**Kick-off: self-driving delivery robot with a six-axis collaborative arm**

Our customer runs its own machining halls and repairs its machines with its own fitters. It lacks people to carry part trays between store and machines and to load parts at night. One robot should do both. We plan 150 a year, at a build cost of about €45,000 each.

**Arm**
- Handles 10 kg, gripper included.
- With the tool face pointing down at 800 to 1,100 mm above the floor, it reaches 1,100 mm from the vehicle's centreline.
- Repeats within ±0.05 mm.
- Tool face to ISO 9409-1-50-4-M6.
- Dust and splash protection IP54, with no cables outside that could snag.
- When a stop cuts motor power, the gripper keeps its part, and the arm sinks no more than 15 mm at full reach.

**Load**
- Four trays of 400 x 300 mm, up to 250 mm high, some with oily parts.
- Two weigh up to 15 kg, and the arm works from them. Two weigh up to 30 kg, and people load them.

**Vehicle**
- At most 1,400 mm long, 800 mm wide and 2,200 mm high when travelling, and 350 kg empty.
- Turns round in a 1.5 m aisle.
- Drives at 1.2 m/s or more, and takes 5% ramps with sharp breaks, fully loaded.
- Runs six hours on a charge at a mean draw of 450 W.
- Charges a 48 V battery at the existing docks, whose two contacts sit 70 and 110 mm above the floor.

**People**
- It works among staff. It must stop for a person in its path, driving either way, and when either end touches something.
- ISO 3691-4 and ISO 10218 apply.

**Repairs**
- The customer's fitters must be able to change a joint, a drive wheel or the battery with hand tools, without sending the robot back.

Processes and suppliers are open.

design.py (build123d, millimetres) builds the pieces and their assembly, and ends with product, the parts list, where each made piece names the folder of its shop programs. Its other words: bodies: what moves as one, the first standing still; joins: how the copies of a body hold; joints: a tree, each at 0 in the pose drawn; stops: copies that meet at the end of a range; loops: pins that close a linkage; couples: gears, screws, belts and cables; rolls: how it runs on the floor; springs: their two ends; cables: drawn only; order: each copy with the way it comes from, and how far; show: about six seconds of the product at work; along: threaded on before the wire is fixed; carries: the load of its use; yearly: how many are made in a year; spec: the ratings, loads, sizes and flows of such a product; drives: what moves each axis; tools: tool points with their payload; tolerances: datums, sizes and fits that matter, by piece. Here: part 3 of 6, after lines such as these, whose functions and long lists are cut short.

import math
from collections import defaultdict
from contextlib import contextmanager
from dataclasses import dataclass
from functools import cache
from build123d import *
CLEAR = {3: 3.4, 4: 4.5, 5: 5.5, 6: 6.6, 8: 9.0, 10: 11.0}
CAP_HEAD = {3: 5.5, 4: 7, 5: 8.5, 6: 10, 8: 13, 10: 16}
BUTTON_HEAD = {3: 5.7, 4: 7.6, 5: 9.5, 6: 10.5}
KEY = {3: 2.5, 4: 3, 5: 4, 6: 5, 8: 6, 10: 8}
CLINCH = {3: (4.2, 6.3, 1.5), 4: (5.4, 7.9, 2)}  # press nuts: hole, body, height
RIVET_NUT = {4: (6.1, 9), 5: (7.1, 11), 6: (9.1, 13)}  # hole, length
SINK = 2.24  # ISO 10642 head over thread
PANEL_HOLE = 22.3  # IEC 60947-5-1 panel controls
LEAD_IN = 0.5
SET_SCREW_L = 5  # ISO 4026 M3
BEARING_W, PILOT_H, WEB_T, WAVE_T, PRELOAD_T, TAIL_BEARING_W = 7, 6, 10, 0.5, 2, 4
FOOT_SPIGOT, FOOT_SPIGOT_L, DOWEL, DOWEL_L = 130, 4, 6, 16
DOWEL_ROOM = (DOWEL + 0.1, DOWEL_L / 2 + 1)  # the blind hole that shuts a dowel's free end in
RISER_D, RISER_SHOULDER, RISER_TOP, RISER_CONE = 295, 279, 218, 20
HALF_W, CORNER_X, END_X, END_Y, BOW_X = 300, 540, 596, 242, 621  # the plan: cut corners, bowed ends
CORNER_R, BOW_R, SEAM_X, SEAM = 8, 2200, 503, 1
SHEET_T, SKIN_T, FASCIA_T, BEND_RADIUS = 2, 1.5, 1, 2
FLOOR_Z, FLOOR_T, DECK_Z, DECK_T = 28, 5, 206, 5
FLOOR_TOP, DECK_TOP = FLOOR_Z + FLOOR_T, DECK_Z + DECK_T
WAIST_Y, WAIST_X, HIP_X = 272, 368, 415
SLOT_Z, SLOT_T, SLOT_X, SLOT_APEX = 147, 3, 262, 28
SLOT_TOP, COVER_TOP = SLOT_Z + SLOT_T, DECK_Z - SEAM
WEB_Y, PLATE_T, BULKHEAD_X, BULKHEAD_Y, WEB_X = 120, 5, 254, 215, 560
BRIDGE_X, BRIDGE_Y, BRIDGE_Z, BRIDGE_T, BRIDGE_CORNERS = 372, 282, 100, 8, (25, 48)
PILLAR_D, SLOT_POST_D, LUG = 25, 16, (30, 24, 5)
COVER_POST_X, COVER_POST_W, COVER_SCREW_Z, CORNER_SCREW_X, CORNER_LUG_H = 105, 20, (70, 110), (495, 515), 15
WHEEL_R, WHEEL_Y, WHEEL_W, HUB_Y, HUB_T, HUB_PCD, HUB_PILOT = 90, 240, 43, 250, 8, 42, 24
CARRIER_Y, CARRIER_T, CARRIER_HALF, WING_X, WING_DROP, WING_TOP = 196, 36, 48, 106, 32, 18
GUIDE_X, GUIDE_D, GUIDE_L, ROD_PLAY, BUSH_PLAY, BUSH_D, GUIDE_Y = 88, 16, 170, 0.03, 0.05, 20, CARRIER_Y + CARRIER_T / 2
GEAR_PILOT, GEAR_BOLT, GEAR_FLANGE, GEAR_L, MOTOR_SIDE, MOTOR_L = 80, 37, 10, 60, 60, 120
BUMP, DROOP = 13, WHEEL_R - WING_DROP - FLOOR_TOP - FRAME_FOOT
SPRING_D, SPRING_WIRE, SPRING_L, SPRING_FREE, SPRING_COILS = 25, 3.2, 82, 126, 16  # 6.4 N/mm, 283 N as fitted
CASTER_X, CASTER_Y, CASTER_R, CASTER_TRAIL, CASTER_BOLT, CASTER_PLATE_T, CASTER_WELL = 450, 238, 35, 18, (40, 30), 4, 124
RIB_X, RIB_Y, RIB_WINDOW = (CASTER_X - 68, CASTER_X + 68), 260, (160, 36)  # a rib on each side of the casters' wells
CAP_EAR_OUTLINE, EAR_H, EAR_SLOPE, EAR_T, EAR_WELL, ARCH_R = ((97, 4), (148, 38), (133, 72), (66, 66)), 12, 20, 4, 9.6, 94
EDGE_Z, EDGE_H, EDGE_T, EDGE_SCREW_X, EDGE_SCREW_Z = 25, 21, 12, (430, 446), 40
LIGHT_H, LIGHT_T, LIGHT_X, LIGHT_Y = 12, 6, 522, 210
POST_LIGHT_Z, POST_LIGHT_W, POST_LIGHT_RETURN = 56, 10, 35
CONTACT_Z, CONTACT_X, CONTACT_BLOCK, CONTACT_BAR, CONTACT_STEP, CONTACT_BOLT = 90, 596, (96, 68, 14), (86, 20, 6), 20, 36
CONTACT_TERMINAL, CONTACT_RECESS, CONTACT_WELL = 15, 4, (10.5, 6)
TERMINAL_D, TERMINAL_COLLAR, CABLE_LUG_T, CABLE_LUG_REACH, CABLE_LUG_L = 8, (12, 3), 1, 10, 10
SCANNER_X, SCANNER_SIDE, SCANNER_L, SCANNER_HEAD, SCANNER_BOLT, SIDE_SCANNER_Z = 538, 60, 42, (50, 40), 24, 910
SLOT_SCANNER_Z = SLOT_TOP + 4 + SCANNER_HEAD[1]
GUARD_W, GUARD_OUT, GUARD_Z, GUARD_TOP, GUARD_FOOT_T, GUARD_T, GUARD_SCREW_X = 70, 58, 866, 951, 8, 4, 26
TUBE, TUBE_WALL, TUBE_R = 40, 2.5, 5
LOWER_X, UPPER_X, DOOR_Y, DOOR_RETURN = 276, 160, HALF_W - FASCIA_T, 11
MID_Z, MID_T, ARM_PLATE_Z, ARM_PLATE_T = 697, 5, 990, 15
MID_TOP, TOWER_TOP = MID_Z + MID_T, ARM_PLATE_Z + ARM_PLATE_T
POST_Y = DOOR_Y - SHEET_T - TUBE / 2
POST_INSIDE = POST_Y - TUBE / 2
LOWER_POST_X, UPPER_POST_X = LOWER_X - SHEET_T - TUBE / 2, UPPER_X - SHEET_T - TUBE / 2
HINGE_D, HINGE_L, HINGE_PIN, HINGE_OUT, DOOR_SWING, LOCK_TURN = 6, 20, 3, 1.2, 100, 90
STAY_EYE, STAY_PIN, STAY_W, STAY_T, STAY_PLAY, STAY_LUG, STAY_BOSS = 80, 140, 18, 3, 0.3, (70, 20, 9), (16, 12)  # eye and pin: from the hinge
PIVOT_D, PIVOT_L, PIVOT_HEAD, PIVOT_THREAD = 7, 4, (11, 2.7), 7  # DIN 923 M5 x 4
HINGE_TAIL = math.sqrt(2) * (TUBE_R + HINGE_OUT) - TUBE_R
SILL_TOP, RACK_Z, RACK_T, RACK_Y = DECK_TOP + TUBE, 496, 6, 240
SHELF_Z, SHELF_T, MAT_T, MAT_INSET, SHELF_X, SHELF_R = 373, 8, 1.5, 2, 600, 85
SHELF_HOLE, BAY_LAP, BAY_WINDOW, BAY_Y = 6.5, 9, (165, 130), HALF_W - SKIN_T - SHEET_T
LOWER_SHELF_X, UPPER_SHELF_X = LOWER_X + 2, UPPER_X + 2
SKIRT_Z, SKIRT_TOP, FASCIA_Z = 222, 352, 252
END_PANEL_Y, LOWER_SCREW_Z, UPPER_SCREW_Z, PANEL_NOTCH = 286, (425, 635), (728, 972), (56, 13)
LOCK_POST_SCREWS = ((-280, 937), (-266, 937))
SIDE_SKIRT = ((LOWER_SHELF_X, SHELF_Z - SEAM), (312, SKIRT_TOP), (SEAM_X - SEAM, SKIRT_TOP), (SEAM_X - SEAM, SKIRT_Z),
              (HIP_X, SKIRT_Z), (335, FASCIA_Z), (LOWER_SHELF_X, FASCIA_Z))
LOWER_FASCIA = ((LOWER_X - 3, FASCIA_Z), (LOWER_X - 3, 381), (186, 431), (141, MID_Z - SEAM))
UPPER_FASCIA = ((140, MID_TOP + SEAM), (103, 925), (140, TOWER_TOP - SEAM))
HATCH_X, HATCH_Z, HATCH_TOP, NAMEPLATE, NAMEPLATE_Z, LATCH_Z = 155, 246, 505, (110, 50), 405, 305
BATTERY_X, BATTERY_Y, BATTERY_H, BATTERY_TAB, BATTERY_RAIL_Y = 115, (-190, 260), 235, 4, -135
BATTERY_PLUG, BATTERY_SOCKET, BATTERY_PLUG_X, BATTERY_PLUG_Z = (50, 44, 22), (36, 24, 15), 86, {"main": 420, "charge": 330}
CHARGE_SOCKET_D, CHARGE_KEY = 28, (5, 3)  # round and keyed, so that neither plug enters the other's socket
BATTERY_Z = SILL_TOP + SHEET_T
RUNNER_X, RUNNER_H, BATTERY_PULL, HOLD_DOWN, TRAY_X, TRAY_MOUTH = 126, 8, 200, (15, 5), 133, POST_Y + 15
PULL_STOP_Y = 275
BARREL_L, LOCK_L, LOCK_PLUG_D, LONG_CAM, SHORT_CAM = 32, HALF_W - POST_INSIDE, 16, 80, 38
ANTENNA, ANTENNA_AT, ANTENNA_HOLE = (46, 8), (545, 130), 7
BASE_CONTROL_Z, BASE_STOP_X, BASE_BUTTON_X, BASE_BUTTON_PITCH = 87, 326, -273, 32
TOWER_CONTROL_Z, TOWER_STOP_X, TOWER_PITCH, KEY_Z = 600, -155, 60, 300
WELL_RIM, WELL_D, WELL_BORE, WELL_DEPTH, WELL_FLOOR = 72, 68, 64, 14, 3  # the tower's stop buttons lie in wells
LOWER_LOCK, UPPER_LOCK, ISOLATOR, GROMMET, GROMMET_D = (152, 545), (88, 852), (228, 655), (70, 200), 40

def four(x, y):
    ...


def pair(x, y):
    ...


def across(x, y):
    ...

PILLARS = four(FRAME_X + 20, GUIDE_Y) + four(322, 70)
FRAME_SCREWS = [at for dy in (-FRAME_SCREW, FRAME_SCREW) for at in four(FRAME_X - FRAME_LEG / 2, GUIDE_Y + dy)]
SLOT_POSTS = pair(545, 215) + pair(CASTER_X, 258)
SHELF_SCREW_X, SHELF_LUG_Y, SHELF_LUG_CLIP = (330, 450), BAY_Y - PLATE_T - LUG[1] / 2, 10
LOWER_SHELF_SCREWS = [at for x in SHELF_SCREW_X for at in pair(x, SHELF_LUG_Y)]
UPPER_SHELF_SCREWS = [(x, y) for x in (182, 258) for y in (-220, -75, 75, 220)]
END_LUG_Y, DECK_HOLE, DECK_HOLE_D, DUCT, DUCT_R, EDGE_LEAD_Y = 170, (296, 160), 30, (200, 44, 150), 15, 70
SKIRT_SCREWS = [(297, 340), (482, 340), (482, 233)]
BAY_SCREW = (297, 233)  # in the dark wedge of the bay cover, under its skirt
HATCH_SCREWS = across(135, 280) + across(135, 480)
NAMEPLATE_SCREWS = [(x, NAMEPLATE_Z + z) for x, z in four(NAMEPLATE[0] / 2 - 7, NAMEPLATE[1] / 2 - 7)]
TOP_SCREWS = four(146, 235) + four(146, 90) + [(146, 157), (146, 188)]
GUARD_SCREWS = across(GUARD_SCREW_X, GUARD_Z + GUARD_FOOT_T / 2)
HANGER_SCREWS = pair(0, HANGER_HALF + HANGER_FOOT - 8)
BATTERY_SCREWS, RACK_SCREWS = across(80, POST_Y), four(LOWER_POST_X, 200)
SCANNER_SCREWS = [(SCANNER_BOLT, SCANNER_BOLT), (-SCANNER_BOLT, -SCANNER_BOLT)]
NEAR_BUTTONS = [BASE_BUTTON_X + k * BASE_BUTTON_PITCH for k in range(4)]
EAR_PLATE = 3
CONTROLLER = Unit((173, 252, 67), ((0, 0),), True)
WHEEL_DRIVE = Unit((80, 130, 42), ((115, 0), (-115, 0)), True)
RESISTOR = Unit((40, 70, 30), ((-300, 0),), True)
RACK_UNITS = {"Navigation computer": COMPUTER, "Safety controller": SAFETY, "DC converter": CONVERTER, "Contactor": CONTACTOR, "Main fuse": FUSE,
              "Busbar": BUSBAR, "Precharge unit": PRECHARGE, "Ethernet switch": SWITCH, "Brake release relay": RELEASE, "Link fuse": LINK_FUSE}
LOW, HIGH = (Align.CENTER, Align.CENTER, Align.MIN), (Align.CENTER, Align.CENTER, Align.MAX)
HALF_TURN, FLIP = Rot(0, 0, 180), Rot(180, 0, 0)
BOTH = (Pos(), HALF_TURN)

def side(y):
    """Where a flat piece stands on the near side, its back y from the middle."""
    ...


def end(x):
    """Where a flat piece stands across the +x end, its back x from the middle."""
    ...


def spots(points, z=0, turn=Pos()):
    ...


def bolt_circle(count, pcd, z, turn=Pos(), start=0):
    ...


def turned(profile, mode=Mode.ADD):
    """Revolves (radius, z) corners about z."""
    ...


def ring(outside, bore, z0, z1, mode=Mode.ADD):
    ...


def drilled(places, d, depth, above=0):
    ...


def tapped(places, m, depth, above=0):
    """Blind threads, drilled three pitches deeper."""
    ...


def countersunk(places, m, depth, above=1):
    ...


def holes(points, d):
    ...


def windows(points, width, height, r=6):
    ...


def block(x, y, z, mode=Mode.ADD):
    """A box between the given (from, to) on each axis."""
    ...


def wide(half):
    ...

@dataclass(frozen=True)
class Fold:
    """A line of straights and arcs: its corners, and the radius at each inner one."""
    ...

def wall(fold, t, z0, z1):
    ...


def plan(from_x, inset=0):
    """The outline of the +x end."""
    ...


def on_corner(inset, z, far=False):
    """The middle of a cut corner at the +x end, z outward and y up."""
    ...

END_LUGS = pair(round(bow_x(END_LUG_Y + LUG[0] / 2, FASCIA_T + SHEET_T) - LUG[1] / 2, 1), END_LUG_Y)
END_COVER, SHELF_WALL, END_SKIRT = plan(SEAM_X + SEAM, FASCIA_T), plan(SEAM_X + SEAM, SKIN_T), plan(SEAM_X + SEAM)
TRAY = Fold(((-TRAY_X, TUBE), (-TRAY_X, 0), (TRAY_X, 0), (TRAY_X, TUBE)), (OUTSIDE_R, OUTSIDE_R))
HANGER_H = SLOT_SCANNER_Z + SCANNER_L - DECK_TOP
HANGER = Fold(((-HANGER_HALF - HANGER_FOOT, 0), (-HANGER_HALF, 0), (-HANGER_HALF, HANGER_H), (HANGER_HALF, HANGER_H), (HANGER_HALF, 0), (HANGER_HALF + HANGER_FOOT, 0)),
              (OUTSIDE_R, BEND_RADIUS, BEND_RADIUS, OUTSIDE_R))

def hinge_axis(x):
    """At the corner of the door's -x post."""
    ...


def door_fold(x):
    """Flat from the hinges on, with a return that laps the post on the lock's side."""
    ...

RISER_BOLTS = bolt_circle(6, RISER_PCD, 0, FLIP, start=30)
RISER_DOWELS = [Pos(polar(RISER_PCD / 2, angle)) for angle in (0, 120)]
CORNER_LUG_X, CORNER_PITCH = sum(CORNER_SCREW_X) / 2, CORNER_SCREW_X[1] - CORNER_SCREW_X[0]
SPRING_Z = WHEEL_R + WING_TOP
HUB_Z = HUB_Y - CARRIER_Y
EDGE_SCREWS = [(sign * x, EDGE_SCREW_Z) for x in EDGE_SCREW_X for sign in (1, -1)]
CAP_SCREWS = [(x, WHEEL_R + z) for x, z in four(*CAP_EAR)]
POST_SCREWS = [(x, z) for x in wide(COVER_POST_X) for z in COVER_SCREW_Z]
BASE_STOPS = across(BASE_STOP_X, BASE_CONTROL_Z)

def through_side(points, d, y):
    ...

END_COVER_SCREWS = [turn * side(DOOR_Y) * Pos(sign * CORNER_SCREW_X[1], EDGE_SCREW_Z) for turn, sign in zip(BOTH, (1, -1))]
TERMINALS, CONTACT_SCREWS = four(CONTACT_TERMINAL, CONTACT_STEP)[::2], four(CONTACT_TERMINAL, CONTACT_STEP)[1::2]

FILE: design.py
# ---------------------------------------------------------------- deck and tower frame
def make_deck():
    with BuildPart() as deck:
        with BuildSketch():
            add([turn * plan(0, FASCIA_T).closed() for turn in BOTH])
            windows([(0, 0)], 2 * DUCT[0] + DUCT[1], 2 * WEB_Y - 20, 15)
            windows(across(430, 0), 110, 380, 20)
            holes(four(*DECK_HOLE), DECK_HOLE_D)
            holes(PILLARS, CLEAR[10])
            windows(across(SCANNER_X, 0), SCANNER_SIDE + 3, SCANNER_SIDE + 3, 4)
            holes(four(*ANTENNA_AT)[::2], ANTENNA_HOLE)
            holes([at for _, y in HANGER_SCREWS for at in across(SCANNER_X, y)], 4)
        extrude(amount=DECK_T)
    return deck.part


def make_scanner_hanger():
    """Folded along z, with y up. A scanner hangs from it through the deck, and comes out with it through the bay."""
    with BuildPart() as hanger:
        wall(HANGER, SHEET_T, *wide(SCANNER_SIDE / 2))
        with BuildSketch(Plane.ZX):
            RectangleRounded(16, 40, 7)
            with Locations(*HANGER_SCREWS):
                Circle(CLEAR[4] / 2)
            with Locations(*[(x, -y) for x, y in SCANNER_SCREWS]):
                Circle(CLEAR[3] / 2)
        extrude(amount=HANGER_H + SHEET_T, mode=Mode.SUBTRACT)
    return hanger.part


def make_frame_tube(length, nuts=(), m=4):
    """Square tube along z, with a vent for welding, and holes for rivet nuts at (y, z) in its +x face."""
    with BuildPart() as tube:
        with BuildSketch():
            RectangleRounded(TUBE, TUBE, TUBE_R)
            RectangleRounded(TUBE - 2 * TUBE_WALL, TUBE - 2 * TUBE_WALL, TUBE_R - TUBE_WALL, mode=Mode.SUBTRACT)
        extrude(amount=length)
        drilled([end(TUBE / 2) * Pos(0, length / 2)], 3.5, TUBE_WALL)
        if nuts:
            drilled([end(TUBE / 2) * at for at in spots(nuts)], RIVET_NUT[m][0], TUBE_WALL)
    return tube.part


SIDE_RAIL_L, CROSS_RAIL_L = 2 * LOWER_POST_X - TUBE, 2 * POST_INSIDE


def make_lower_post():
    return make_frame_tube(MID_Z - DECK_TOP, [(0, z - DECK_TOP) for z in LOWER_SCREW_Z])


def make_upper_post(lock=False):
    return make_frame_tube(ARM_PLATE_Z - MID_TOP, [(0, z - MID_TOP) for z in UPPER_SCREW_Z] + [(y + POST_Y, z - MID_TOP) for y, z in LOCK_POST_SCREWS * lock])


def make_side_rail():
    return make_frame_tube(SIDE_RAIL_L)


def make_battery_sill():
    return make_frame_tube(SIDE_RAIL_L, [(0, SIDE_RAIL_L / 2 + x) for x, _ in BATTERY_SCREWS], 6)


def make_cross_rail():
    return make_frame_tube(CROSS_RAIL_L, [(0, POST_INSIDE + y) for x, y in RACK_SCREWS if x > 0], 5)


def make_mid_plate():
    with BuildPart() as plate:
        with BuildSketch():
            RectangleRounded(2 * LOWER_X, 2 * DOOR_Y, 4)
            windows(pair(0, 200), 200, 80, 15)
            windows([(sign * 220, y) for sign in (1, -1) for y in (-148, 0, 148)], 44, 100, 15)
            holes([(sign * x, y) for x, y in UPPER_SHELF_SCREWS for sign in (1, -1)], SHELF_HOLE)
            holes(CONTROLLER.screws, 4)
        extrude(amount=MID_T)
    return plate.part


def make_arm_plate():
    with BuildPart() as plate:
        with BuildSketch():
            RectangleRounded(2 * (UPPER_X - SHEET_T), 2 * (DOOR_Y - SHEET_T), 5)
            Circle(FOOT_SPIGOT / 2, mode=Mode.SUBTRACT)
            windows(pair(0, 202), 200, 76, 15)
            holes([(at.position.X, at.position.Y) for at in RISER_BOLTS], CLEAR[10])
        extrude(amount=ARM_PLATE_T)
        drilled([Pos(0, 0, ARM_PLATE_T) * at for at in RISER_DOWELS], *DOWEL_ROOM)
        tapped(spots(TOP_SCREWS, ARM_PLATE_T), 4, 8)
    return plate.part


def make_scanner_rail():
    with BuildPart() as rail:
        with BuildSketch():
            Rectangle(2 * UPPER_POST_X, SCANNER_SIDE + 10)
            holes(SCANNER_SCREWS, CLEAR[3])
            Circle(7, mode=Mode.SUBTRACT)
        extrude(amount=MID_T)
    return rail.part


def make_battery_tray():
    """Folded along z, which runs from the hatch inward."""
    with BuildPart() as tray:
        wall(TRAY, SHEET_T, 0, TRAY_MOUTH - BATTERY_Y[0])
        drilled([Pos(x, SHEET_T, TRAY_MOUTH - POST_Y) * Rot(-90, 0, 0) for x, _ in BATTERY_SCREWS], RIVET_NUT[6][0] + 1.5, SHEET_T)
    return tray.part


def make_battery_stop():
    """Shuts the tray's inner end."""
    with BuildPart() as plate:
        with BuildSketch():
            Rectangle(2 * TRAY_X, TUBE, align=(Align.CENTER, Align.MIN))
        extrude(amount=PLATE_T)
    return plate.part


HOLD_DOWN_X, HOLD_DOWN_Z = TRAY_X - SHEET_T - HOLD_DOWN[0] / 2, BATTERY_Z + RUNNER_H + 1


def make_hold_down_rail():
    """Lies over one of the battery's runners. Its screw stops the battery before it can tip off the tray."""
    with BuildPart() as rail:
        with BuildSketch():
            with Locations((0, BATTERY_Y[0])):
                Rectangle(HOLD_DOWN[0], TRAY_MOUTH - BATTERY_Y[0], align=(Align.CENTER, Align.MIN))
            holes([(0, PULL_STOP_Y)], 6)
        extrude(amount=HOLD_DOWN[1])
    return rail.part


def make_electrical_plate():
    with BuildPart() as plate:
        with BuildSketch():
            RectangleRounded(2 * LOWER_POST_X + 30, 2 * RACK_Y, 8)
            windows(across(DUCT[0], 0), *DUCT[1:], DUCT_R)
            holes(RACK_SCREWS, CLEAR[5])
            holes([at for unit in RACK_UNITS.values() for at in unit.screws], 4)
        extrude(amount=RACK_T)
    return plate.part


# ---------------------------------------------------------------- shelves and panels
KEY_SWITCH_AT = on_corner(0, KEY_Z, True)


def make_shelf_wall():
    with BuildPart() as plate:
        wall(SHELF_WALL, SHEET_T, DECK_TOP, SHELF_Z)
        drilled([KEY_SWITCH_AT], PANEL_HOLE, 5)
    return plate.part


def make_bay_frame():
    """Carries the lower shelf. Through its window a hand reaches the shelf's screws, the scanner, the key switch and the deck's bolts."""
    with BuildPart() as frame:
        with BuildSketch():
            with Locations((LOWER_SHELF_X, DECK_TOP)):
                Rectangle(SEAM_X + BAY_LAP - LOWER_SHELF_X, SHELF_Z - DECK_TOP, align=Align.MIN)
            windows([((LOWER_SHELF_X + SEAM_X - SEAM) / 2, (DECK_TOP + SHELF_Z) / 2)], *BAY_WINDOW, 12)
            holes([*SKIRT_SCREWS, BAY_SCREW], 4)
        extrude(amount=PLATE_T)
    return frame.part


def make_shelf_lug():
    """Runs along the top of a bay frame, which lies toward +y, and ties it to the tower's post. Its cut corner clears the door's return."""
    with BuildPart() as lug:
        with BuildSketch() as outline:
            with Locations((LOWER_PANEL_X, 0)):
                Rectangle(SHELF_SCREW_X[-1] + LUG[0] / 2 - LOWER_PANEL_X, LUG[1], align=(Align.MIN, Align.CENTER))
            chamfer(outline.vertices().group_by(Axis.X)[0].sort_by(Axis.Y)[-1], SHELF_LUG_CLIP)
            holes([(x, 0) for x in SHELF_SCREW_X], SHELF_HOLE)
        extrude(amount=LUG[2])
    return lug.part


def make_bay_cover():
    with BuildPart() as cover:
        with BuildSketch():
            with Locations((LOWER_SHELF_X, DECK_TOP + SEAM)):
                RectangleRounded(SEAM_X - SEAM - LOWER_SHELF_X, SHELF_Z - DECK_TOP - 2 * SEAM, 1, align=Align.MIN)
            holes([*SKIRT_SCREWS, BAY_SCREW], CLEAR[4])
        extrude(amount=SHEET_T)
    return cover.part


def make_end_skirt():
    with BuildPart() as skirt:
        wall(END_SKIRT, SKIN_T, SKIRT_Z, SKIRT_TOP)
        drilled([KEY_SWITCH_AT], PANEL_HOLE, 5)
    return skirt.part


def make_side_skirt():
    with BuildPart() as skirt:
        with BuildSketch():
            Polygon(*reversed(SIDE_SKIRT), align=None)
            holes(SKIRT_SCREWS, CLEAR[4])
        extrude(amount=SKIN_T)
    return skirt.part


def shelf_outline(upper, inset):
    if upper:
        return Fold(((UPPER_SHELF_X + inset, -HALF_W), (SHELF_X, -HALF_W), (SHELF_X, HALF_W), (UPPER_SHELF_X + inset, HALF_W)),
                    (SHELF_R, SHELF_R)).inset(inset).closed()
    return plan(LOWER_SHELF_X + inset, inset).closed()


def make_shelf(upper):
    """It is screwed on from beneath, so that it comes off with its mat."""
    with BuildPart() as shelf:
        extrude(shelf_outline(upper, 0), SHELF_T, dir=(0, 0, 1))
        drilled(spots(UPPER_SHELF_SCREWS if upper else LOWER_SHELF_SCREWS, SHELF_T), 5, SHELF_T)
    return shelf.part


def make_shelf_mat(upper):
    with BuildPart() as mat:
        extrude(shelf_outline(upper, MAT_INSET), MAT_T, dir=(0, 0, 1))
    return mat.part


LOWER_PANEL_X, UPPER_PANEL_X = LOWER_X - SHEET_T, UPPER_X - SHEET_T
LOWER_PANEL_SCREWS = [(y, z) for y in wide(POST_Y) for z in LOWER_SCREW_Z]
UPPER_PANEL_SCREWS = [(y, z) for y in wide(POST_Y) for z in UPPER_SCREW_Z] + list(LOCK_POST_SCREWS)


def panel_screws(x, points):
    return [turn * end(x) * at for turn in BOTH for at in spots(points)]


TOWER_STOP = (TOWER_STOP_X, TOWER_CONTROL_Z)
TOWER_CONTROLS = [(k * TOWER_PITCH, TOWER_CONTROL_Z) for k in (-1, 0, 1)]
SCANNER_WINDOW = SCANNER_SIDE + 4


def lower_controls(near):
    return [LOWER_LOCK] + TOWER_CONTROLS * near


def make_lower_door(near):
    with BuildPart() as door:
        wall(door_fold(LOWER_X), SHEET_T, DECK_TOP + SEAM, MID_Z - SEAM)
        through_side(lower_controls(near), PANEL_HOLE, DOOR_Y)
        through_side([TOWER_STOP], WELL_D + 0.5, DOOR_Y)
        if not near:
            with BuildSketch(Plane.XZ.offset(DOOR_Y)):
                with Locations((0, BATTERY_Z + BATTERY_H / 2 + 2)):
                    RectangleRounded(2 * RUNNER_X + 4, BATTERY_H + 10, 4)
            extrude(amount=-SHEET_T, mode=Mode.SUBTRACT)
            through_side(HATCH_SCREWS, CLINCH[4][0], DOOR_Y)
    return door.part


def make_upper_door():
    with BuildPart() as door:
        wall(door_fold(UPPER_X), SHEET_T, MID_TOP + SEAM, TOWER_TOP - SEAM)
        through_side([UPPER_LOCK], PANEL_HOLE, DOOR_Y)
        through_side(GUARD_SCREWS, CLEAR[3], DOOR_Y)
        with BuildSketch(Plane.XZ.offset(DOOR_Y)):
            with Locations((0, SIDE_SCANNER_Z)):
                RectangleRounded(SCANNER_WINDOW, SCANNER_WINDOW, 4)
        extrude(amount=-SHEET_T, mode=Mode.SUBTRACT)
    return door.part


def fascia_outline(half, waist):
    with BuildSketch() as outline:
        Polygon(*half, *[(-x, z) for x, z in reversed(half)], align=None)
        fillet([v for v in outline.vertices() if abs(v.Y - half[waist][1]) < 0.01], 45)
    return outline.sketch


def make_lower_side_panel(near):
    outline = fascia_outline(LOWER_FASCIA, 2)
    with BuildPart() as panel:
        with BuildSketch():
            add(outline)
            holes(lower_controls(near), PANEL_HOLE)
            holes([TOWER_STOP], WELL_RIM + 1)
            if not near:
                windows([(0, HATCH_Z)], 2 * HATCH_X + 6, 2 * (HATCH_TOP - HATCH_Z) + 6, 4)
        extrude(amount=FASCIA_T)
    return panel.part


def make_upper_side_panel():
    outline = fascia_outline(UPPER_FASCIA, 1)
    with BuildPart() as panel:
        with BuildSketch():
            add(outline)
            holes([UPPER_LOCK], PANEL_HOLE)
            holes(GUARD_SCREWS, CLEAR[3])
            windows([(0, SIDE_SCANNER_Z)], SCANNER_WINDOW, SCANNER_WINDOW, 4)
        extrude(amount=FASCIA_T)
    return panel.part


def make_end_panel(z0, z1, screws, isolator=False, notched=False):
    with BuildPart() as panel:
        with BuildSketch():
            with Locations((0, (z0 + z1) / 2)):
                RectangleRounded(2 * END_PANEL_Y, z1 - z0, 2)
            holes(screws, CLEAR[4])
            if isolator:
                holes([ISOLATOR], PANEL_HOLE)
            if notched:
                windows(across(END_PANEL_Y, z0), 2 * PANEL_NOTCH[0], 2 * PANEL_NOTCH[1], 1)
        extrude(amount=SKIN_T)
    return panel.part


def make_lower_end_panel(isolator):
    return make_end_panel(SHELF_Z, MID_Z - SEAM, LOWER_PANEL_SCREWS, isolator, notched=True)


def make_upper_end_panel():
    return make_end_panel(MID_TOP + SEAM, TOWER_TOP - SEAM, UPPER_PANEL_SCREWS)


def make_top_cover():
    with BuildPart() as cover:
        with BuildSketch():
            RectangleRounded(2 * (UPPER_X + SKIN_T), 2 * HALF_W, 4)
            Circle(RISER_D / 2 + 1, mode=Mode.SUBTRACT)
            holes(TOP_SCREWS, CLEAR[4])
            holes([GROMMET], GROMMET_D)
        extrude(amount=SHEET_T)
    return cover.part


def make_battery_hatch():
    with BuildPart() as hatch:
        with BuildSketch():
            with Locations((0, (HATCH_Z + HATCH_TOP) / 2)):
                RectangleRounded(2 * HATCH_X, HATCH_TOP - HATCH_Z, 3)
            holes(HATCH_SCREWS, CLEAR[4])
            holes(NAMEPLATE_SCREWS, CLINCH[3][0])
            holes([(0, LATCH_Z)], PANEL_HOLE)
        extrude(amount=SKIN_T)
    return hatch.part


def make_nameplate():
    with BuildPart() as plate:
        with BuildSketch():
            with Locations((0, NAMEPLATE_Z)):
                RectangleRounded(*NAMEPLATE, 3)
            holes(NAMEPLATE_SCREWS, CLEAR[3])
        extrude(amount=FASCIA_T)
    return plate.part


def make_scanner_guard():
    with BuildPart() as guard:
        with BuildSketch() as outline:
            with Locations((0, GUARD_Z)):
                Rectangle(GUARD_W, GUARD_TOP - GUARD_Z, align=(Align.CENTER, Align.MIN))
            fillet(outline.vertices().group_by(Axis.Y)[-1], GUARD_W / 2 - 1)
        extrude(amount=GUARD_T)
        countersunk(spots(GUARD_SCREWS, GUARD_T), 3, GUARD_T)
    return guard.part


GUARD_FOOT_L = GUARD_OUT - GUARD_T
GUARD_THREADS = spots(across(GUARD_SCREW_X, 0), 0, FLIP) + spots(across(GUARD_SCREW_X, 0), GUARD_FOOT_L)


def make_guard_foot():
    """Flat bar that stands out from the door along z."""
    with BuildPart() as foot:
        Box(GUARD_W, GUARD_FOOT_T, GUARD_FOOT_L, align=LOW)
        tapped(GUARD_THREADS, 3, 8)
    return foot.part


def stop_well_profile():
    """Its rim is flush with the side panel, z = 0, and takes a blow on the button into the door."""
    back = -WELL_DEPTH - WELL_FLOOR
    return [(PANEL_HOLE / 2, back), (WELL_D / 2 - LEAD_IN, back), (WELL_D / 2, back + LEAD_IN), (WELL_D / 2, -FASCIA_T), (WELL_RIM / 2, -FASCIA_T), (WELL_RIM / 2, 0),
            (WELL_BORE / 2 + LEAD_IN, 0), (WELL_BORE / 2, -LEAD_IN), (WELL_BORE / 2, -WELL_DEPTH), (PANEL_HOLE / 2, -WELL_DEPTH)]


def make_stop_well():
    with BuildPart() as well:
        turned(stop_well_profile())
    return well.part


def stay_reach(swing):
    """From a stay's eye to its pin, with the door so far open."""
    inward = -POST_Y - hinge_axis(LOWER_X)[1]
    return (Vector(STAY_PIN, inward) - Vector(STAY_EYE, inward).rotate(Axis.Z, -swing)).length


def make_door_stay():
    """Its eye turns on the door, and the end of its slot stops the door, 69 from the hinge: 50 N at a lower door's edge pull it with 400 N."""
    near, far = stay_reach(0) - 6, stay_reach(DOOR_SWING) - STAY_PLAY / 2
    with BuildPart() as stay:
        with BuildSketch():
            with Locations((far / 2, 0)):
                SlotCenterToCenter(far, STAY_W)
            holes([(0, 0)], PIVOT_D + STAY_PLAY)
            with Locations(((near + far) / 2, 0)):
                SlotCenterToCenter(far - near, PIVOT_D + STAY_PLAY, mode=Mode.SUBTRACT)
        extrude(amount=STAY_T)
    return stay.part


def make_stay_lug():
    """Its long edge is welded to the door, and spreads the stay's pull."""
    base, tip, beyond = STAY_LUG
    with BuildPart() as lug:
        with BuildSketch():
            Polygon(*across(-base / 2, -TUBE / 2), (base / 2, 4 - TUBE / 2), *across(tip / 2, beyond), (-base / 2, 4 - TUBE / 2), align=None)
            holes([(0, 0)], 5)
        extrude(amount=PLATE_T)
    return lug.part

# ---------------------------------------------------------------- bought electrics and controls
BATTERY_PORTS = {name: HALF_TURN * side(BATTERY_Y[1]) * Pos(-BATTERY_PLUG_X, z) for name, z in BATTERY_PLUG_Z.items()}


def charge_nose():
    with BuildPart() as nose:
        Cylinder(CHARGE_SOCKET_D / 2, BATTERY_SOCKET[2], align=HIGH)
        block(wide(CHARGE_KEY[0] / 2), (0, CHARGE_SOCKET_D / 2 + CHARGE_KEY[1]), (-BATTERY_SOCKET[2], 0))
    return nose.part


def make_battery():
    with BuildPart() as battery:
        block(wide(BATTERY_X), BATTERY_Y, (0, BATTERY_H))
        fillet(battery.edges().filter_by(Axis.Y), 6)
        block(wide(RUNNER_X), (BATTERY_Y[0], PULL_STOP_Y - 3 - BATTERY_PULL), (0, RUNNER_H))
        block(wide(BATTERY_X - 15), (BATTERY_Y[1], POST_Y + 12), (0, BATTERY_TAB))
        drilled(spots(BATTERY_SCREWS, BATTERY_TAB), CLEAR[6], BATTERY_TAB)
        block(wide(55), (BATTERY_Y[1], BATTERY_Y[1] + 26), (120, 136))
        block(wide(43), (BATTERY_Y[1], BATTERY_Y[1] + 16), (120, 136), Mode.SUBTRACT)
        with Locations(Pos(0, 0, -BATTERY_Z) * BATTERY_PORTS["main"]):
            Box(*BATTERY_SOCKET, align=HIGH, mode=Mode.SUBTRACT)
        add(Pos(0, 0, -BATTERY_Z) * BATTERY_PORTS["charge"] * charge_nose(), mode=Mode.SUBTRACT)
    return battery.part


def make_battery_plug():
    with BuildPart() as plug:
        Box(*BATTERY_PLUG, align=LOW)
        Box(*BATTERY_SOCKET, align=HIGH)
    return plug.part


def make_charge_plug():
    with BuildPart() as plug:
        with BuildSketch():
            RectangleRounded(*BATTERY_PLUG[:2], 10)
        extrude(amount=BATTERY_PLUG[2])
        add(charge_nose())
    return plug.part


def make_unit(unit):
    x, y, z = unit.size
    with BuildPart() as case:
        with BuildSketch():
            RectangleRounded(min(x, 60) - 6, y + 30, 3)
            holes(unit.ears, CLEAR[4])
        extrude(amount=EAR_PLATE)
        with BuildSketch():
            RectangleRounded(x, y, 4)
        extrude(amount=z)
        if unit.finned:
            with Locations((0, 0, z)):
                with GridLocations(10, 1, int(x // 10) - 1, 1):
                    Box(5, y / 2, 12, mode=Mode.SUBTRACT)
    return case.part


def make_scanner_body():
    """Its face is z = 0, the head toward +z."""
    with BuildPart() as body:
        with BuildSketch():
            RectangleRounded(SCANNER_SIDE, SCANNER_SIDE, 4)
        extrude(amount=-SCANNER_L)
        drilled(spots(four(SCANNER_BOLT, SCANNER_BOLT)), 4.5, 3)
        drilled(spots(SCANNER_SCREWS, -SCANNER_L, FLIP), 3, 8)
    return body.part


def make_scanner_window():
    d, h = SCANNER_HEAD
    with BuildPart() as hood:
        turned([(0, 0), (d / 2, 0), (d / 2, h / 3), (d / 2 - 3, h - 2), (d / 2 - 5, h), (0, h)])
    return hood.part


def barrel(length):
    """The threaded body of a panel control, behind the panel's face z = 0."""
    return [(0, -length), (11, -length), (11, 0)]


def make_stop_collar():
    with BuildPart() as collar:
        turned([*barrel(BARREL_L), (30, 0), (30, 2), (20, 5), (15, 14), (0, 14)])
    return collar.part


def make_stop_head():
    with BuildPart() as head:
        turned([(0, 14), (12, 14), (12, 19), (20, 21), (20, 28), (17, 31.5), (9, 33.5), (0, 34)])
    return head.part


def make_bezel(d, length=BARREL_L):
    with BuildPart() as bezel:
        turned([*barrel(length), (d / 2, 0), (d / 2, 1.5), (d / 2 - 1.5, 3), (d / 2 - 3, 3), (d / 2 - 3, 1), (0, 1)])
    return bezel.part


def make_lens(d):
    with BuildPart() as lens:
        turned([(0, 1), (d / 2 - 3, 1), (d / 2 - 3, 3), (d / 2 - 4, 3.8), (0, 4)])
    return lens.part


def make_selector_knob(d):
    with BuildPart() as knob:
        add(make_lens(d))
        with BuildSketch(Plane.XY.offset(1)):
            RectangleRounded(5, d - 8, 2)
        extrude(amount=8)
    return knob.part


def make_service_socket():
    with BuildPart() as socket:
        turned([*barrel(BARREL_L), (18, 0), (18, 7), (16, 9), (0, 9)])
        block(wide(3), (14, 21), (0, 7))
    return socket.part


CAM_T = 3


def lock_body(length):
    return [*barrel(length), (14, 0), (14, 2), (11, 5), (8, 5), (8, 4), (0, 4)]


def make_key_switch():
    with BuildPart() as switch:
        turned(lock_body(BARREL_L))
        block(wide(1), wide(5), (-4, 4), Mode.SUBTRACT)
    return switch.part


def sector(r, start, stop, z0, z1, mode=Mode.ADD):
    revolve(Rot(0, 0, start) * Face(Wire.make_polygon([(0, 0, z0), (r, 0, z0), (r, 0, z1), (0, 0, z1)])), Axis.Z, stop - start, mode=mode)


LOCK_DOG = 40


def make_cam_lock():
    """The plug's dog runs in a notch in the barrel's end, which stops it after a quarter turn."""
    with BuildPart() as lock:
        turned(lock_body(LOCK_L - 0.2))
        ring(LOCK_PLUG_D, 0, -LOCK_L, 5, Mode.SUBTRACT)
        sector(10.5, -LOCK_TURN, LOCK_DOG, -LOCK_L, 4 - LOCK_L, Mode.SUBTRACT)
    return lock.part


def make_lock_plug():
    with BuildPart() as plug:
        ring(LOCK_PLUG_D - 0.1, 0, -LOCK_L, 4)
        sector(10.3, 0, LOCK_DOG, -LOCK_L, 3.9 - LOCK_L)
        block(wide(1), wide(5), (-4, 4), Mode.SUBTRACT)
        block(wide(4), wide(4), (-LOCK_L - CAM_T + 0.2, -LOCK_L))
        drilled([Pos(0, 0, -LOCK_L - CAM_T) * FLIP], 5, 9)
    return plug.part


def make_hinge_knuckle():
    """Its tail, along x, is welded on. Two of them lie face to face on z = 0."""
    with BuildPart() as knuckle:
        ring(HINGE_D, 0, -HINGE_L, 0)
        block((0, HINGE_TAIL), wide(HINGE_OUT), (-HINGE_L, -LEAD_IN))
        ring(HINGE_PIN + 0.1, 0, -HINGE_L, 0, Mode.SUBTRACT)
    return knuckle.part


def make_stay_screw():
    """Its shoulder seats on z = 0."""
    (head, t), r = PIVOT_HEAD, PIVOT_D / 2
    with BuildPart() as pivot:
        turned([(0, -PIVOT_THREAD), (2, -PIVOT_THREAD), (2.5, LEAD_IN - PIVOT_THREAD), (2.5, 0), (r, 0), (r, PIVOT_L),
                (head / 2, PIVOT_L), (head / 2, PIVOT_L + t), (0, PIVOT_L + t)])
        block(wide(head), wide(0.6), (PIVOT_L + t / 2, PIVOT_L + t), Mode.SUBTRACT)
    return pivot.part


def make_hinge_pin():
    """Its knurled end is driven into the post's knuckle."""
    r, grip = HINGE_PIN / 2, HINGE_PIN / 2 + 0.07
    with BuildPart() as pin:
        turned([(0, -HINGE_L), (r, -HINGE_L), (grip, 1 - HINGE_L), (grip, -HINGE_L / 2), (r, -HINGE_L / 2), (r, HINGE_L + 0.2),
                (HINGE_D / 2 - 0.5, HINGE_L + 0.2), (HINGE_D / 2 - 0.5, HINGE_L + 1.5), (0, HINGE_L + 2)])
    return pin.part


def make_lock_cam(reach):
    with BuildPart() as cam:
        with BuildSketch():
            with Locations((reach / 2, 0)):
                SlotCenterToCenter(reach, 18)
            Rectangle(8.1, 8.1, mode=Mode.SUBTRACT)
        extrude(amount=-CAM_T)
    return cam.part


def make_isolator():
    with BuildPart() as switch:
        turned([*barrel(BARREL_L), (22, 0), (22, 14), (19, 17), (0, 17)])
        with BuildSketch():
            RectangleRounded(12, 40, 4)
        extrude(amount=36)
    return switch.part


def make_hatch_handle():
    with BuildPart() as handle:
        with BuildSketch():
            RectangleRounded(44, 96, 4)
        extrude(amount=5)
        block(wide(12), (-42, 42), (5, 10))
        turned([*barrel(12), (0, 0)])
    return handle.part


def make_panel_nut():
    with BuildPart() as nut:
        with BuildSketch():
            RegularPolygon(13, 8, major_radius=False)
            Circle(11, mode=Mode.SUBTRACT)
        extrude(amount=-5)
    return nut.part


def make_grommet():
    with BuildPart() as grommet:
        r = GROMMET_D / 2
        turned([(0, 1), (r - 4, 1), (r - 4, -2), (r + 2, -2), (r + 2, 0), (r, 0), (r, SHEET_T), (r + 5, SHEET_T),
                (r + 4, SHEET_T + 2.5), (r - 3, SHEET_T + 2.5), (r - 4, SHEET_T), (0, SHEET_T)])
    return grommet.part


def make_edge_grommet(width, length, r, t):
    """Lines an opening in a plate that lies from z = 0 to t."""
    with BuildPart() as grommet:
        for grow, z0, z1 in ((0, 0, t), (2, -1.5, 0), (2, t, t + 1.5)):
            with BuildSketch(Plane.XY.offset(z0)):
                Circle(r + grow) if width == length else RectangleRounded(width + 2 * grow, length + 2 * grow, r + grow)
            extrude(amount=z1 - z0)
        with BuildSketch():
            Circle(r - 2) if width == length else RectangleRounded(width - 4, length - 4, r - 2)
        extrude(amount=t + 2, both=True, mode=Mode.SUBTRACT)
    return grommet.part


def make_clinch_nut(m):
    hole, body, height = CLINCH[m]
    with BuildPart() as nut:
        ring(hole, m, -0.9, 0)
        ring(body, m, 0, height)
    return nut.part


def make_rivet_nut(m):  # the bulge that setting raises behind the wall is left out
    d, length = RIVET_NUT[m]
    with BuildPart() as nut:
        ring(d, m, -length, 0)
        drilled([Pos()], CLEAR[m], m)
    return nut.part


def make_antenna():
    with BuildPart() as puck:
        Cylinder(ANTENNA[0] / 2, ANTENNA[1], align=HIGH)
        fillet(puck.edges().sort_by(Axis.Z)[0], 3)
    return puck.part


def make_led_strip():
    with BuildPart() as strip:
        Box(50, 8, 3, align=HIGH)
    return strip.part


def make_dowel(d, length):
    with BuildPart() as pin:
        Cylinder(d / 2, length, align=LOW)
        chamfer(pin.edges().filter_by(GeomType.CIRCLE), d / 10)
    return pin.part


def make_set_screw():
    """Its top is z = 0."""
    with BuildPart() as screw:
        turned([(0, -SET_SCREW_L), (1.15, -SET_SCREW_L), (1.5, 0.36 - SET_SCREW_L), (1.5, 0), (0, 0)])
        with BuildSketch():
            RegularPolygon(0.75, 6, major_radius=False)
        extrude(amount=-2, mode=Mode.SUBTRACT)
    return screw.part


def make_screw(standard, m, length):
    """The face that bears is z = 0; a countersunk screw's is its top."""
    tip = [(0, -length), (0.38 * m, -length), (m / 2, 0.12 * m - length)]
    if standard == "ISO4762":
        r, top, key = CAP_HEAD[m] / 2, m, KEY[m]
        head = [(m / 2, 0), (r, 0), (r, 0.9 * m), (r - 0.08 * m, top)]
    elif standard == "ISO7380":
        r, top, key = BUTTON_HEAD[m] / 2, 0.55 * m, 0.62 * m
        head = [(m / 2, 0), (r, 0), (r, 0.08 * m), (0.9 * r, 0.22 * m), (0.42 * r, top)]
    else:
        r, top, key = SINK * m / 2, 0, 0.62 * m
        head = [(m / 2, m / 2 - r), (r, 0)]
    with BuildPart() as screw:
        turned([*tip, *head, (0, top)])
        with BuildSketch(Plane.XY.offset(top)):
            RegularPolygon(key / 2, 6, major_radius=False)
        extrude(amount=-0.4 * m, mode=Mode.SUBTRACT)
    return screw.part


# ---------------------------------------------------------------- where each copy goes, and in what order
places, bodies, joins, cables, order = defaultdict(list), defaultdict(list, chassis=[]), [], [], []
benches = [order]
UP, DOWN = Vector(0, 0, 1), Vector(0, 0, -1)
SCREW_NAMES = {"ISO4762": "Cap screw", "ISO7380": "Button screw", "ISO10642": "Countersunk screw"}


def xyz(v):
    return [round(c, 4) + 0.0 for c in Vector(v)]


def point(at, x=0, y=0, z=0):
    return (at * Pos(x, y, z)).position


def normal(at):
    return point(at, z=1) - at.position


def copy(piece, at, body="chassis"):
    places[piece].append(at)
    bodies[body].append(name := f"{piece}-{len(places[piece])}")
    return name


def step(names, way=None, travel=60, **more):
    benches[-1].append({"put": list(names), **({} if way is None else {"from": xyz(way), "travel": travel}), **more})


def put(piece, at, way=None, travel=60, body="chassis", **held):
    """Fits one copy; a word such as weld, glue or press names what it is joined to."""
    step([name := copy(piece, at, body)], way, travel)
    joins.extend([name, other, how] for how, others in held.items() for other in ([others] if isinstance(others, str) else others))
    return name


def put_unit(parts, way=None, travel=60):
    """Fits the parts of one bought unit: (piece, place, body) each."""
    step(names := [copy(*part) for part in parts], way, travel)
    return names


def screw(standard, m, length, ats, body="chassis", travel=None, then=(), lock="thread lock"):
    """Screws that come in along their axes; then: the further way out from under a roof. Thread lock is kept off plastics."""
    ways = defaultdict(list)
    for at in ats:
        ways[tuple(xyz(normal(at)))].append(copy(f"{SCREW_NAMES[standard]} M{m}x{length}" + f", {lock}" * bool(lock), at, body))
    for way, names in ways.items():
        if then:
            step(names, path=[xyz(Vector(way) * (travel or length + 2)), *map(xyz, then)])
        else:
            step(names, way, travel or length + 2)
    return [name for names in ways.values() for name in names]


def sprung_screws(m, length, ats):
    """Screws on wave washers, where they bear on plastic."""
    step([copy(f"Spring washer M{m}", at) for at in ats], normal(ats[0]), 10)
    screw("ISO7380", m, length, [at * Pos(0, 0, WAVE_T) for at in ats], lock=None)


def nuts(kind, m, ats, owners, how, body="chassis"):
    """Clinch or rivet nuts that go in along their axes, each into its owner."""
    ways = defaultdict(list)
    for at, owner in zip(ats, [owners] * len(ats) if isinstance(owners, str) else owners):
        ways[tuple(xyz(normal(at)))].append(name := copy(f"{kind} M{m}", at, body))
        joins.append([name, owner, how])
    for way, names in ways.items():
        step(names, way, 15)


def clinch(m, ats, t, sheet, body="chassis"):
    """Behind a sheet t thick, whose front face the places lie on."""
    nuts("Clinch nut", m, [at * Pos(0, 0, -t) * FLIP for at in ats], sheet, "press", body)


@contextmanager
def aside(group):
    """What is built on a bench of its own first."""
    benches.append([])
    yield [f"@{group}"]
    order.append({"group": group, "steps": benches.pop()})


def on(at, ats):
    return [at * each for each in ats]


def control(parts, at, panel, body="chassis", turning=None):
    """A 22 mm panel control and its nut; turning: the body of its last part."""
    names = put_unit([(part, at, turning if turning and part is parts[-1] else body) for part in parts], normal(at), LOCK_L + 10)
    put("Panel nut", at * Pos(0, 0, -panel), -normal(at), LOCK_L, body)
    return names


def mount(piece, unit, z, way=UP, travel=80):
    for x, y in unit.spots:
        put(piece, Pos(x, y, z), way, travel)
    screw("ISO7380", 4, 8, spots(unit.screws, z + EAR_PLATE))


STOP = ("Emergency stop collar", "Emergency stop button")
joints, loops, drives, couples, stops, springs, wheels, knuckles, holders = [], [], [], [], [], [], [], {}, {}


def weld_chassis():
    floor = put("Floor plate", Pos(0, 0, FLOOR_Z))
    webs = [put("Web", turn * side(WEB_Y - PLATE_T / 2), UP, 200, weld=floor) for turn in BOTH]
    for turn in BOTH:
        put("Bulkhead", turn * end(BULKHEAD_X - PLATE_T / 2), UP, 200, weld=[floor, *webs])
        ribs = [put("Caster rib", turn * end(x - PLATE_T / 2), UP, 200, weld=[floor, *webs]) for x in RIB_X]
        bridge = put("Caster bridge", turn * Pos(0, 0, BRIDGE_Z), UP, 120, weld=webs + ribs)
        for at in spots(SLOT_POSTS, BRIDGE_Z + BRIDGE_T):
            put("Slot post", turn * at, UP, weld=bridge)
        for sign in (1, -1):
            put("Cover post", turn * side(WAIST_Y - SHEET_T - PLATE_T) * Pos(sign * COVER_POST_X, 0), UP, weld=floor)
            put("Corner lug", turn * side(DOOR_Y - SHEET_T - PLATE_T) * Pos(sign * CORNER_LUG_X, 0), UP, 20, weld=floor)
    for at in spots(PILLARS, FLOOR_TOP):
        put("Deck pillar", at, UP, 200, weld=floor)
    put("Contact bracket", end(CONTACT_X - PLATE_T), UP, 120, weld=floor)


def fit_casters():
    for k, (x, y) in enumerate(four(CASTER_X, CASTER_Y), 1):
        at, fork, wheel = Pos(x, y, 0), f"caster {k} fork", f"caster {k} wheel"
        axle = at * Pos(-CASTER_TRAIL, 0, CASTER_R)
        tread = put_unit([("Caster plate", at), ("Caster fork", at, fork), ("Caster wheel", axle * Rot(90, 0, 0), wheel)], DOWN, 110)[-1]
        screw("ISO4762", 8, 12, on(at, spots(four(*CASTER_BOLT), BRIDGE_Z - CASTER_PLATE_T, FLIP)))
        joints.append({"name": f"caster {k} swivel", "type": "hinge", "on": "chassis", "moves": fork,
                       "at": [x, y, BRIDGE_Z - 12], "axis": [0, 0, 1], "holds_by": "load"})
        joints.append({"name": wheel, "type": "hinge", "on": fork, "moves": wheel, "at": xyz(axle.position), "axis": [0, 1, 0]})
        wheels.append([wheel, tread])


def fit_drive_wheels():
    for name, turn in zip(("right", "left"), BOTH):
        at, slide, wheel = turn * side(CARRIER_Y) * Pos(0, WHEEL_R), f"{name} carrier", f"{name} wheel"
        guides = on(turn, spots(across(GUIDE_X, -GUIDE_Y)))
        with aside(f"{name} drive") as drive:
            carrier = put("Wheel carrier", at, body=slide)
            for guide in guides:
                put("Guide bush", guide * Pos(0, 0, WHEEL_R - WING_DROP), UP, body=slide, press=carrier)
        with aside(f"{name} slide") as module:  # a jig holds the springs short while the rods go in
            frame = put("Guide frame", turn * side(CARRIER_Y))
            step(drive, normal(at), 50)
            for guide in guides:
                spring = put("Suspension spring", guide * Pos(0, 0, SPRING_Z), normal(at), 50)
                put("Guide rod", guide * Pos(0, 0, FLOOR_TOP), UP, GUIDE_L + 10, glue=frame)
                springs.append({"copy": spring, "from": ["chassis", xyz(point(guide, z=SPRING_Z + SPRING_L))], "to": [slide, xyz(point(guide, z=SPRING_Z))]})
        step(module, UP, 200)
        screw("ISO4762", 8, 20, on(turn, spots([p for p in FRAME_SCREWS if p[1] < 0], FLOOR_Z, FLIP)))
        motor, _, output = put_unit([("Wheel motor", at, slide), ("Wheel gearbox", at, slide), ("Gearbox output", at, wheel)], normal(at), 300)
        screw("ISO4762", 6, 25, on(at, spots(four(GEAR_BOLT, GEAR_BOLT), CARRIER_T + GEAR_FLANGE)), slide)
        tyre = put_unit([("Wheel hub", at, wheel), ("Tyre", at, wheel)], normal(at))[-1]
        screw("ISO4762", 6, 20, on(at, bolt_circle(6, HUB_PCD, HUB_Z + HUB_T)), wheel)
        joints.append({"name": f"{name} suspension", "type": "slide", "on": "chassis", "moves": slide,
                       "at": xyz(point(guides[0], z=WHEEL_R - 15)), "axis": [0, 0, 1], "range": [-DROOP, BUMP]})
        joints.append({"name": wheel, "type": "hinge", "on": slide, "moves": wheel, "at": xyz(point(at, z=CARRIER_T / 2)), "axis": [0, 1, 0]})
        stops.extend({"joint": f"{name} suspension", "at": travel, "between": [carrier, frame]} for travel in (-DROOP, BUMP))
        drives.append({"joint": wheel, "by": [motor, output], "rated": 24, "peak": 60, "speed": 955, "brake": True})
        wheels.append([wheel, tyre])
    mount("Wheel servo drive", WHEEL_DRIVE, FLOOR_TOP, travel=200)
    mount("Braking resistor", RESISTOR, FLOOR_TOP, travel=200)


def light_strip(charging, far):
    """The LED strip behind a corner light, z outward."""
    inset = FASCIA_T + LIGHT_T
    return on_corner(inset, SLOT_Z - LIGHT_H / 2, far) if charging else HALF_TURN * on_corner(inset, SLOT_Z - 32, far) * Rot(0, 0, 90)


CONTACT_AT = end(CONTACT_X) * Pos(0, CONTACT_Z)
CABLE_LUGS = [CONTACT_AT * Pos(x, y, -TERMINAL_COLLAR[1]) * BOTH[x > 0] * FLIP for x, y in TERMINALS]


def fit_base_covers():
    for near, turn in zip((True, False), BOTH):
        face = turn * side(WAIST_Y)
        with aside("near side cover" if near else "far side cover") as group:
            cover = put("Near side cover" if near else "Far side cover", turn)
            clinch(4, on(face, spots(CAP_SCREWS)) + on(turn * side(DOOR_Y), spots(EDGE_SCREWS)), SHEET_T, cover)
            for at in on(face, spots(BASE_STOPS)):
                control(STOP, at, SHEET_T)
            for x, lens in zip(NEAR_BUTTONS, ("Start button", "Halt button", "Reset button", "Mode button") if near else ("Status lamp",)):
                control(("Selector bezel" if lens == "Mode button" else "Button bezel", lens), face * Pos(x if near else -x, BASE_CONTROL_Z), SHEET_T)
        step(group, normal(face), 80)
        screw("ISO7380", 4, 6, on(face, spots(POST_SCREWS)) + on(turn * side(DOOR_Y), spots(across(CORNER_SCREW_X[0], EDGE_SCREW_Z))))
        put("Wheel cap", face * Pos(0, WHEEL_R), normal(face))
        sprung_screws(4, 10, on(face, spots(CAP_SCREWS, EAR_T)))
    for charging, turn in zip((True, False), BOTH):
        out, lugs = normal(turn * end(0)), on(turn, spots(END_LUGS, 0, Rot(0, 0, 90)))
        with aside("charging end cover" if charging else "leading end cover") as group:
            cover = put("Charging end cover" if charging else "Leading end cover", turn)
            for lug in lugs:
                put("Cover lug", lug * Pos(0, 0, FLOOR_TOP), -out, 30, weld=cover)
            for far in (False, True):
                if charging:
                    light = put("Corner light", Pos(0, 0, SLOT_Z) * FLIP if far else Pos(0, 0, SLOT_Z - LIGHT_H), UP, 20, glue=cover)
                else:
                    light = put("Post light", turn * on_corner(FASCIA_T, POST_LIGHT_Z, far) * Rot(0, 90, 0) * Pos(0, 0, -POST_LIGHT_W / 2), UP, 100, glue=cover)
                put("LED strip", light_strip(charging, far), -normal(light_strip(charging, far)), 40, glue=light)
        step(group, out, 110)
        screw("ISO7380", 4, 6, on(turn, END_COVER_SCREWS))
        with aside("front slot" if charging else "rear slot") as group:
            floor = put("Charging slot floor" if charging else "Leading slot floor", turn * Pos(0, 0, SLOT_Z))
            put("Vee slot wall", turn, UP, weld=floor)
        step(group, UP, 100)
        screw("ISO7380", 5, 12, on(turn, spots(SLOT_POSTS, SLOT_TOP)))
        put("Safety edge", turn, out, 220)
    screw("ISO7380", 4, 10, [at for turn in BOTH for at in on(turn * side(DOOR_Y + 6), spots(EDGE_SCREWS))])
    with aside("charging plate") as group:
        put("Contact block", CONTACT_AT)
        for at in spots(pair(0, CONTACT_STEP), CONTACT_BLOCK[2] - CONTACT_RECESS):
            put("Charging contact", CONTACT_AT * at, normal(CONTACT_AT), 10)
        sprung_screws(4, 16, on(CONTACT_AT, spots(CONTACT_SCREWS, 0, FLIP)))
        for at, lug in zip(spots(TERMINALS), CABLE_LUGS):
            put("Terminal sleeve", CONTACT_AT * at, -normal(CONTACT_AT), 15)
            put("Cable lug", lug, normal(lug), 10)
        sprung_screws(4, 20, [lug * Pos(0, 0, CABLE_LUG_T) for lug in CABLE_LUGS])
    step(group, normal(CONTACT_AT), 40)
    sprung_screws(5, 16, on(CONTACT_AT, spots(across(CONTACT_BOLT, 0), CONTACT_BLOCK[2] - CONTACT_WELL[1])))


SLOT_SCANNERS = spots(across(SCANNER_X, 0), SLOT_SCANNER_Z, FLIP)
SIDE_SCANNERS = [turn * side(DOOR_Y) * Pos(0, SIDE_SCANNER_Z) for turn in BOTH]


def skirt_places(turn, y, points):
    return [turn * BOTH[sign < 0] * side(y) * Pos(sign * x, z) for sign in (1, -1) for x, z in points]


def bay_sides(turn, y, t):
    """Where a flat piece stands on each side of an end, its outer face y from the middle, and the way out."""
    return [(turn * side(y - t), normal(turn * side(0))), (turn * side(-y), -normal(turn * side(0)))]


def stay_pin(turn, x):
    """The face of the boss that a door's stay slides on: under the top rail for a lower door, on the mid plate for an upper one."""
    level = Pos(0, 0, MID_Z - TUBE - STAY_BOSS[1]) * FLIP if x == LOWER_X else Pos(0, 0, MID_TOP + STAY_BOSS[1])
    return turn * Pos(hinge_axis(x)[0] + STAY_PIN, -POST_Y) * level
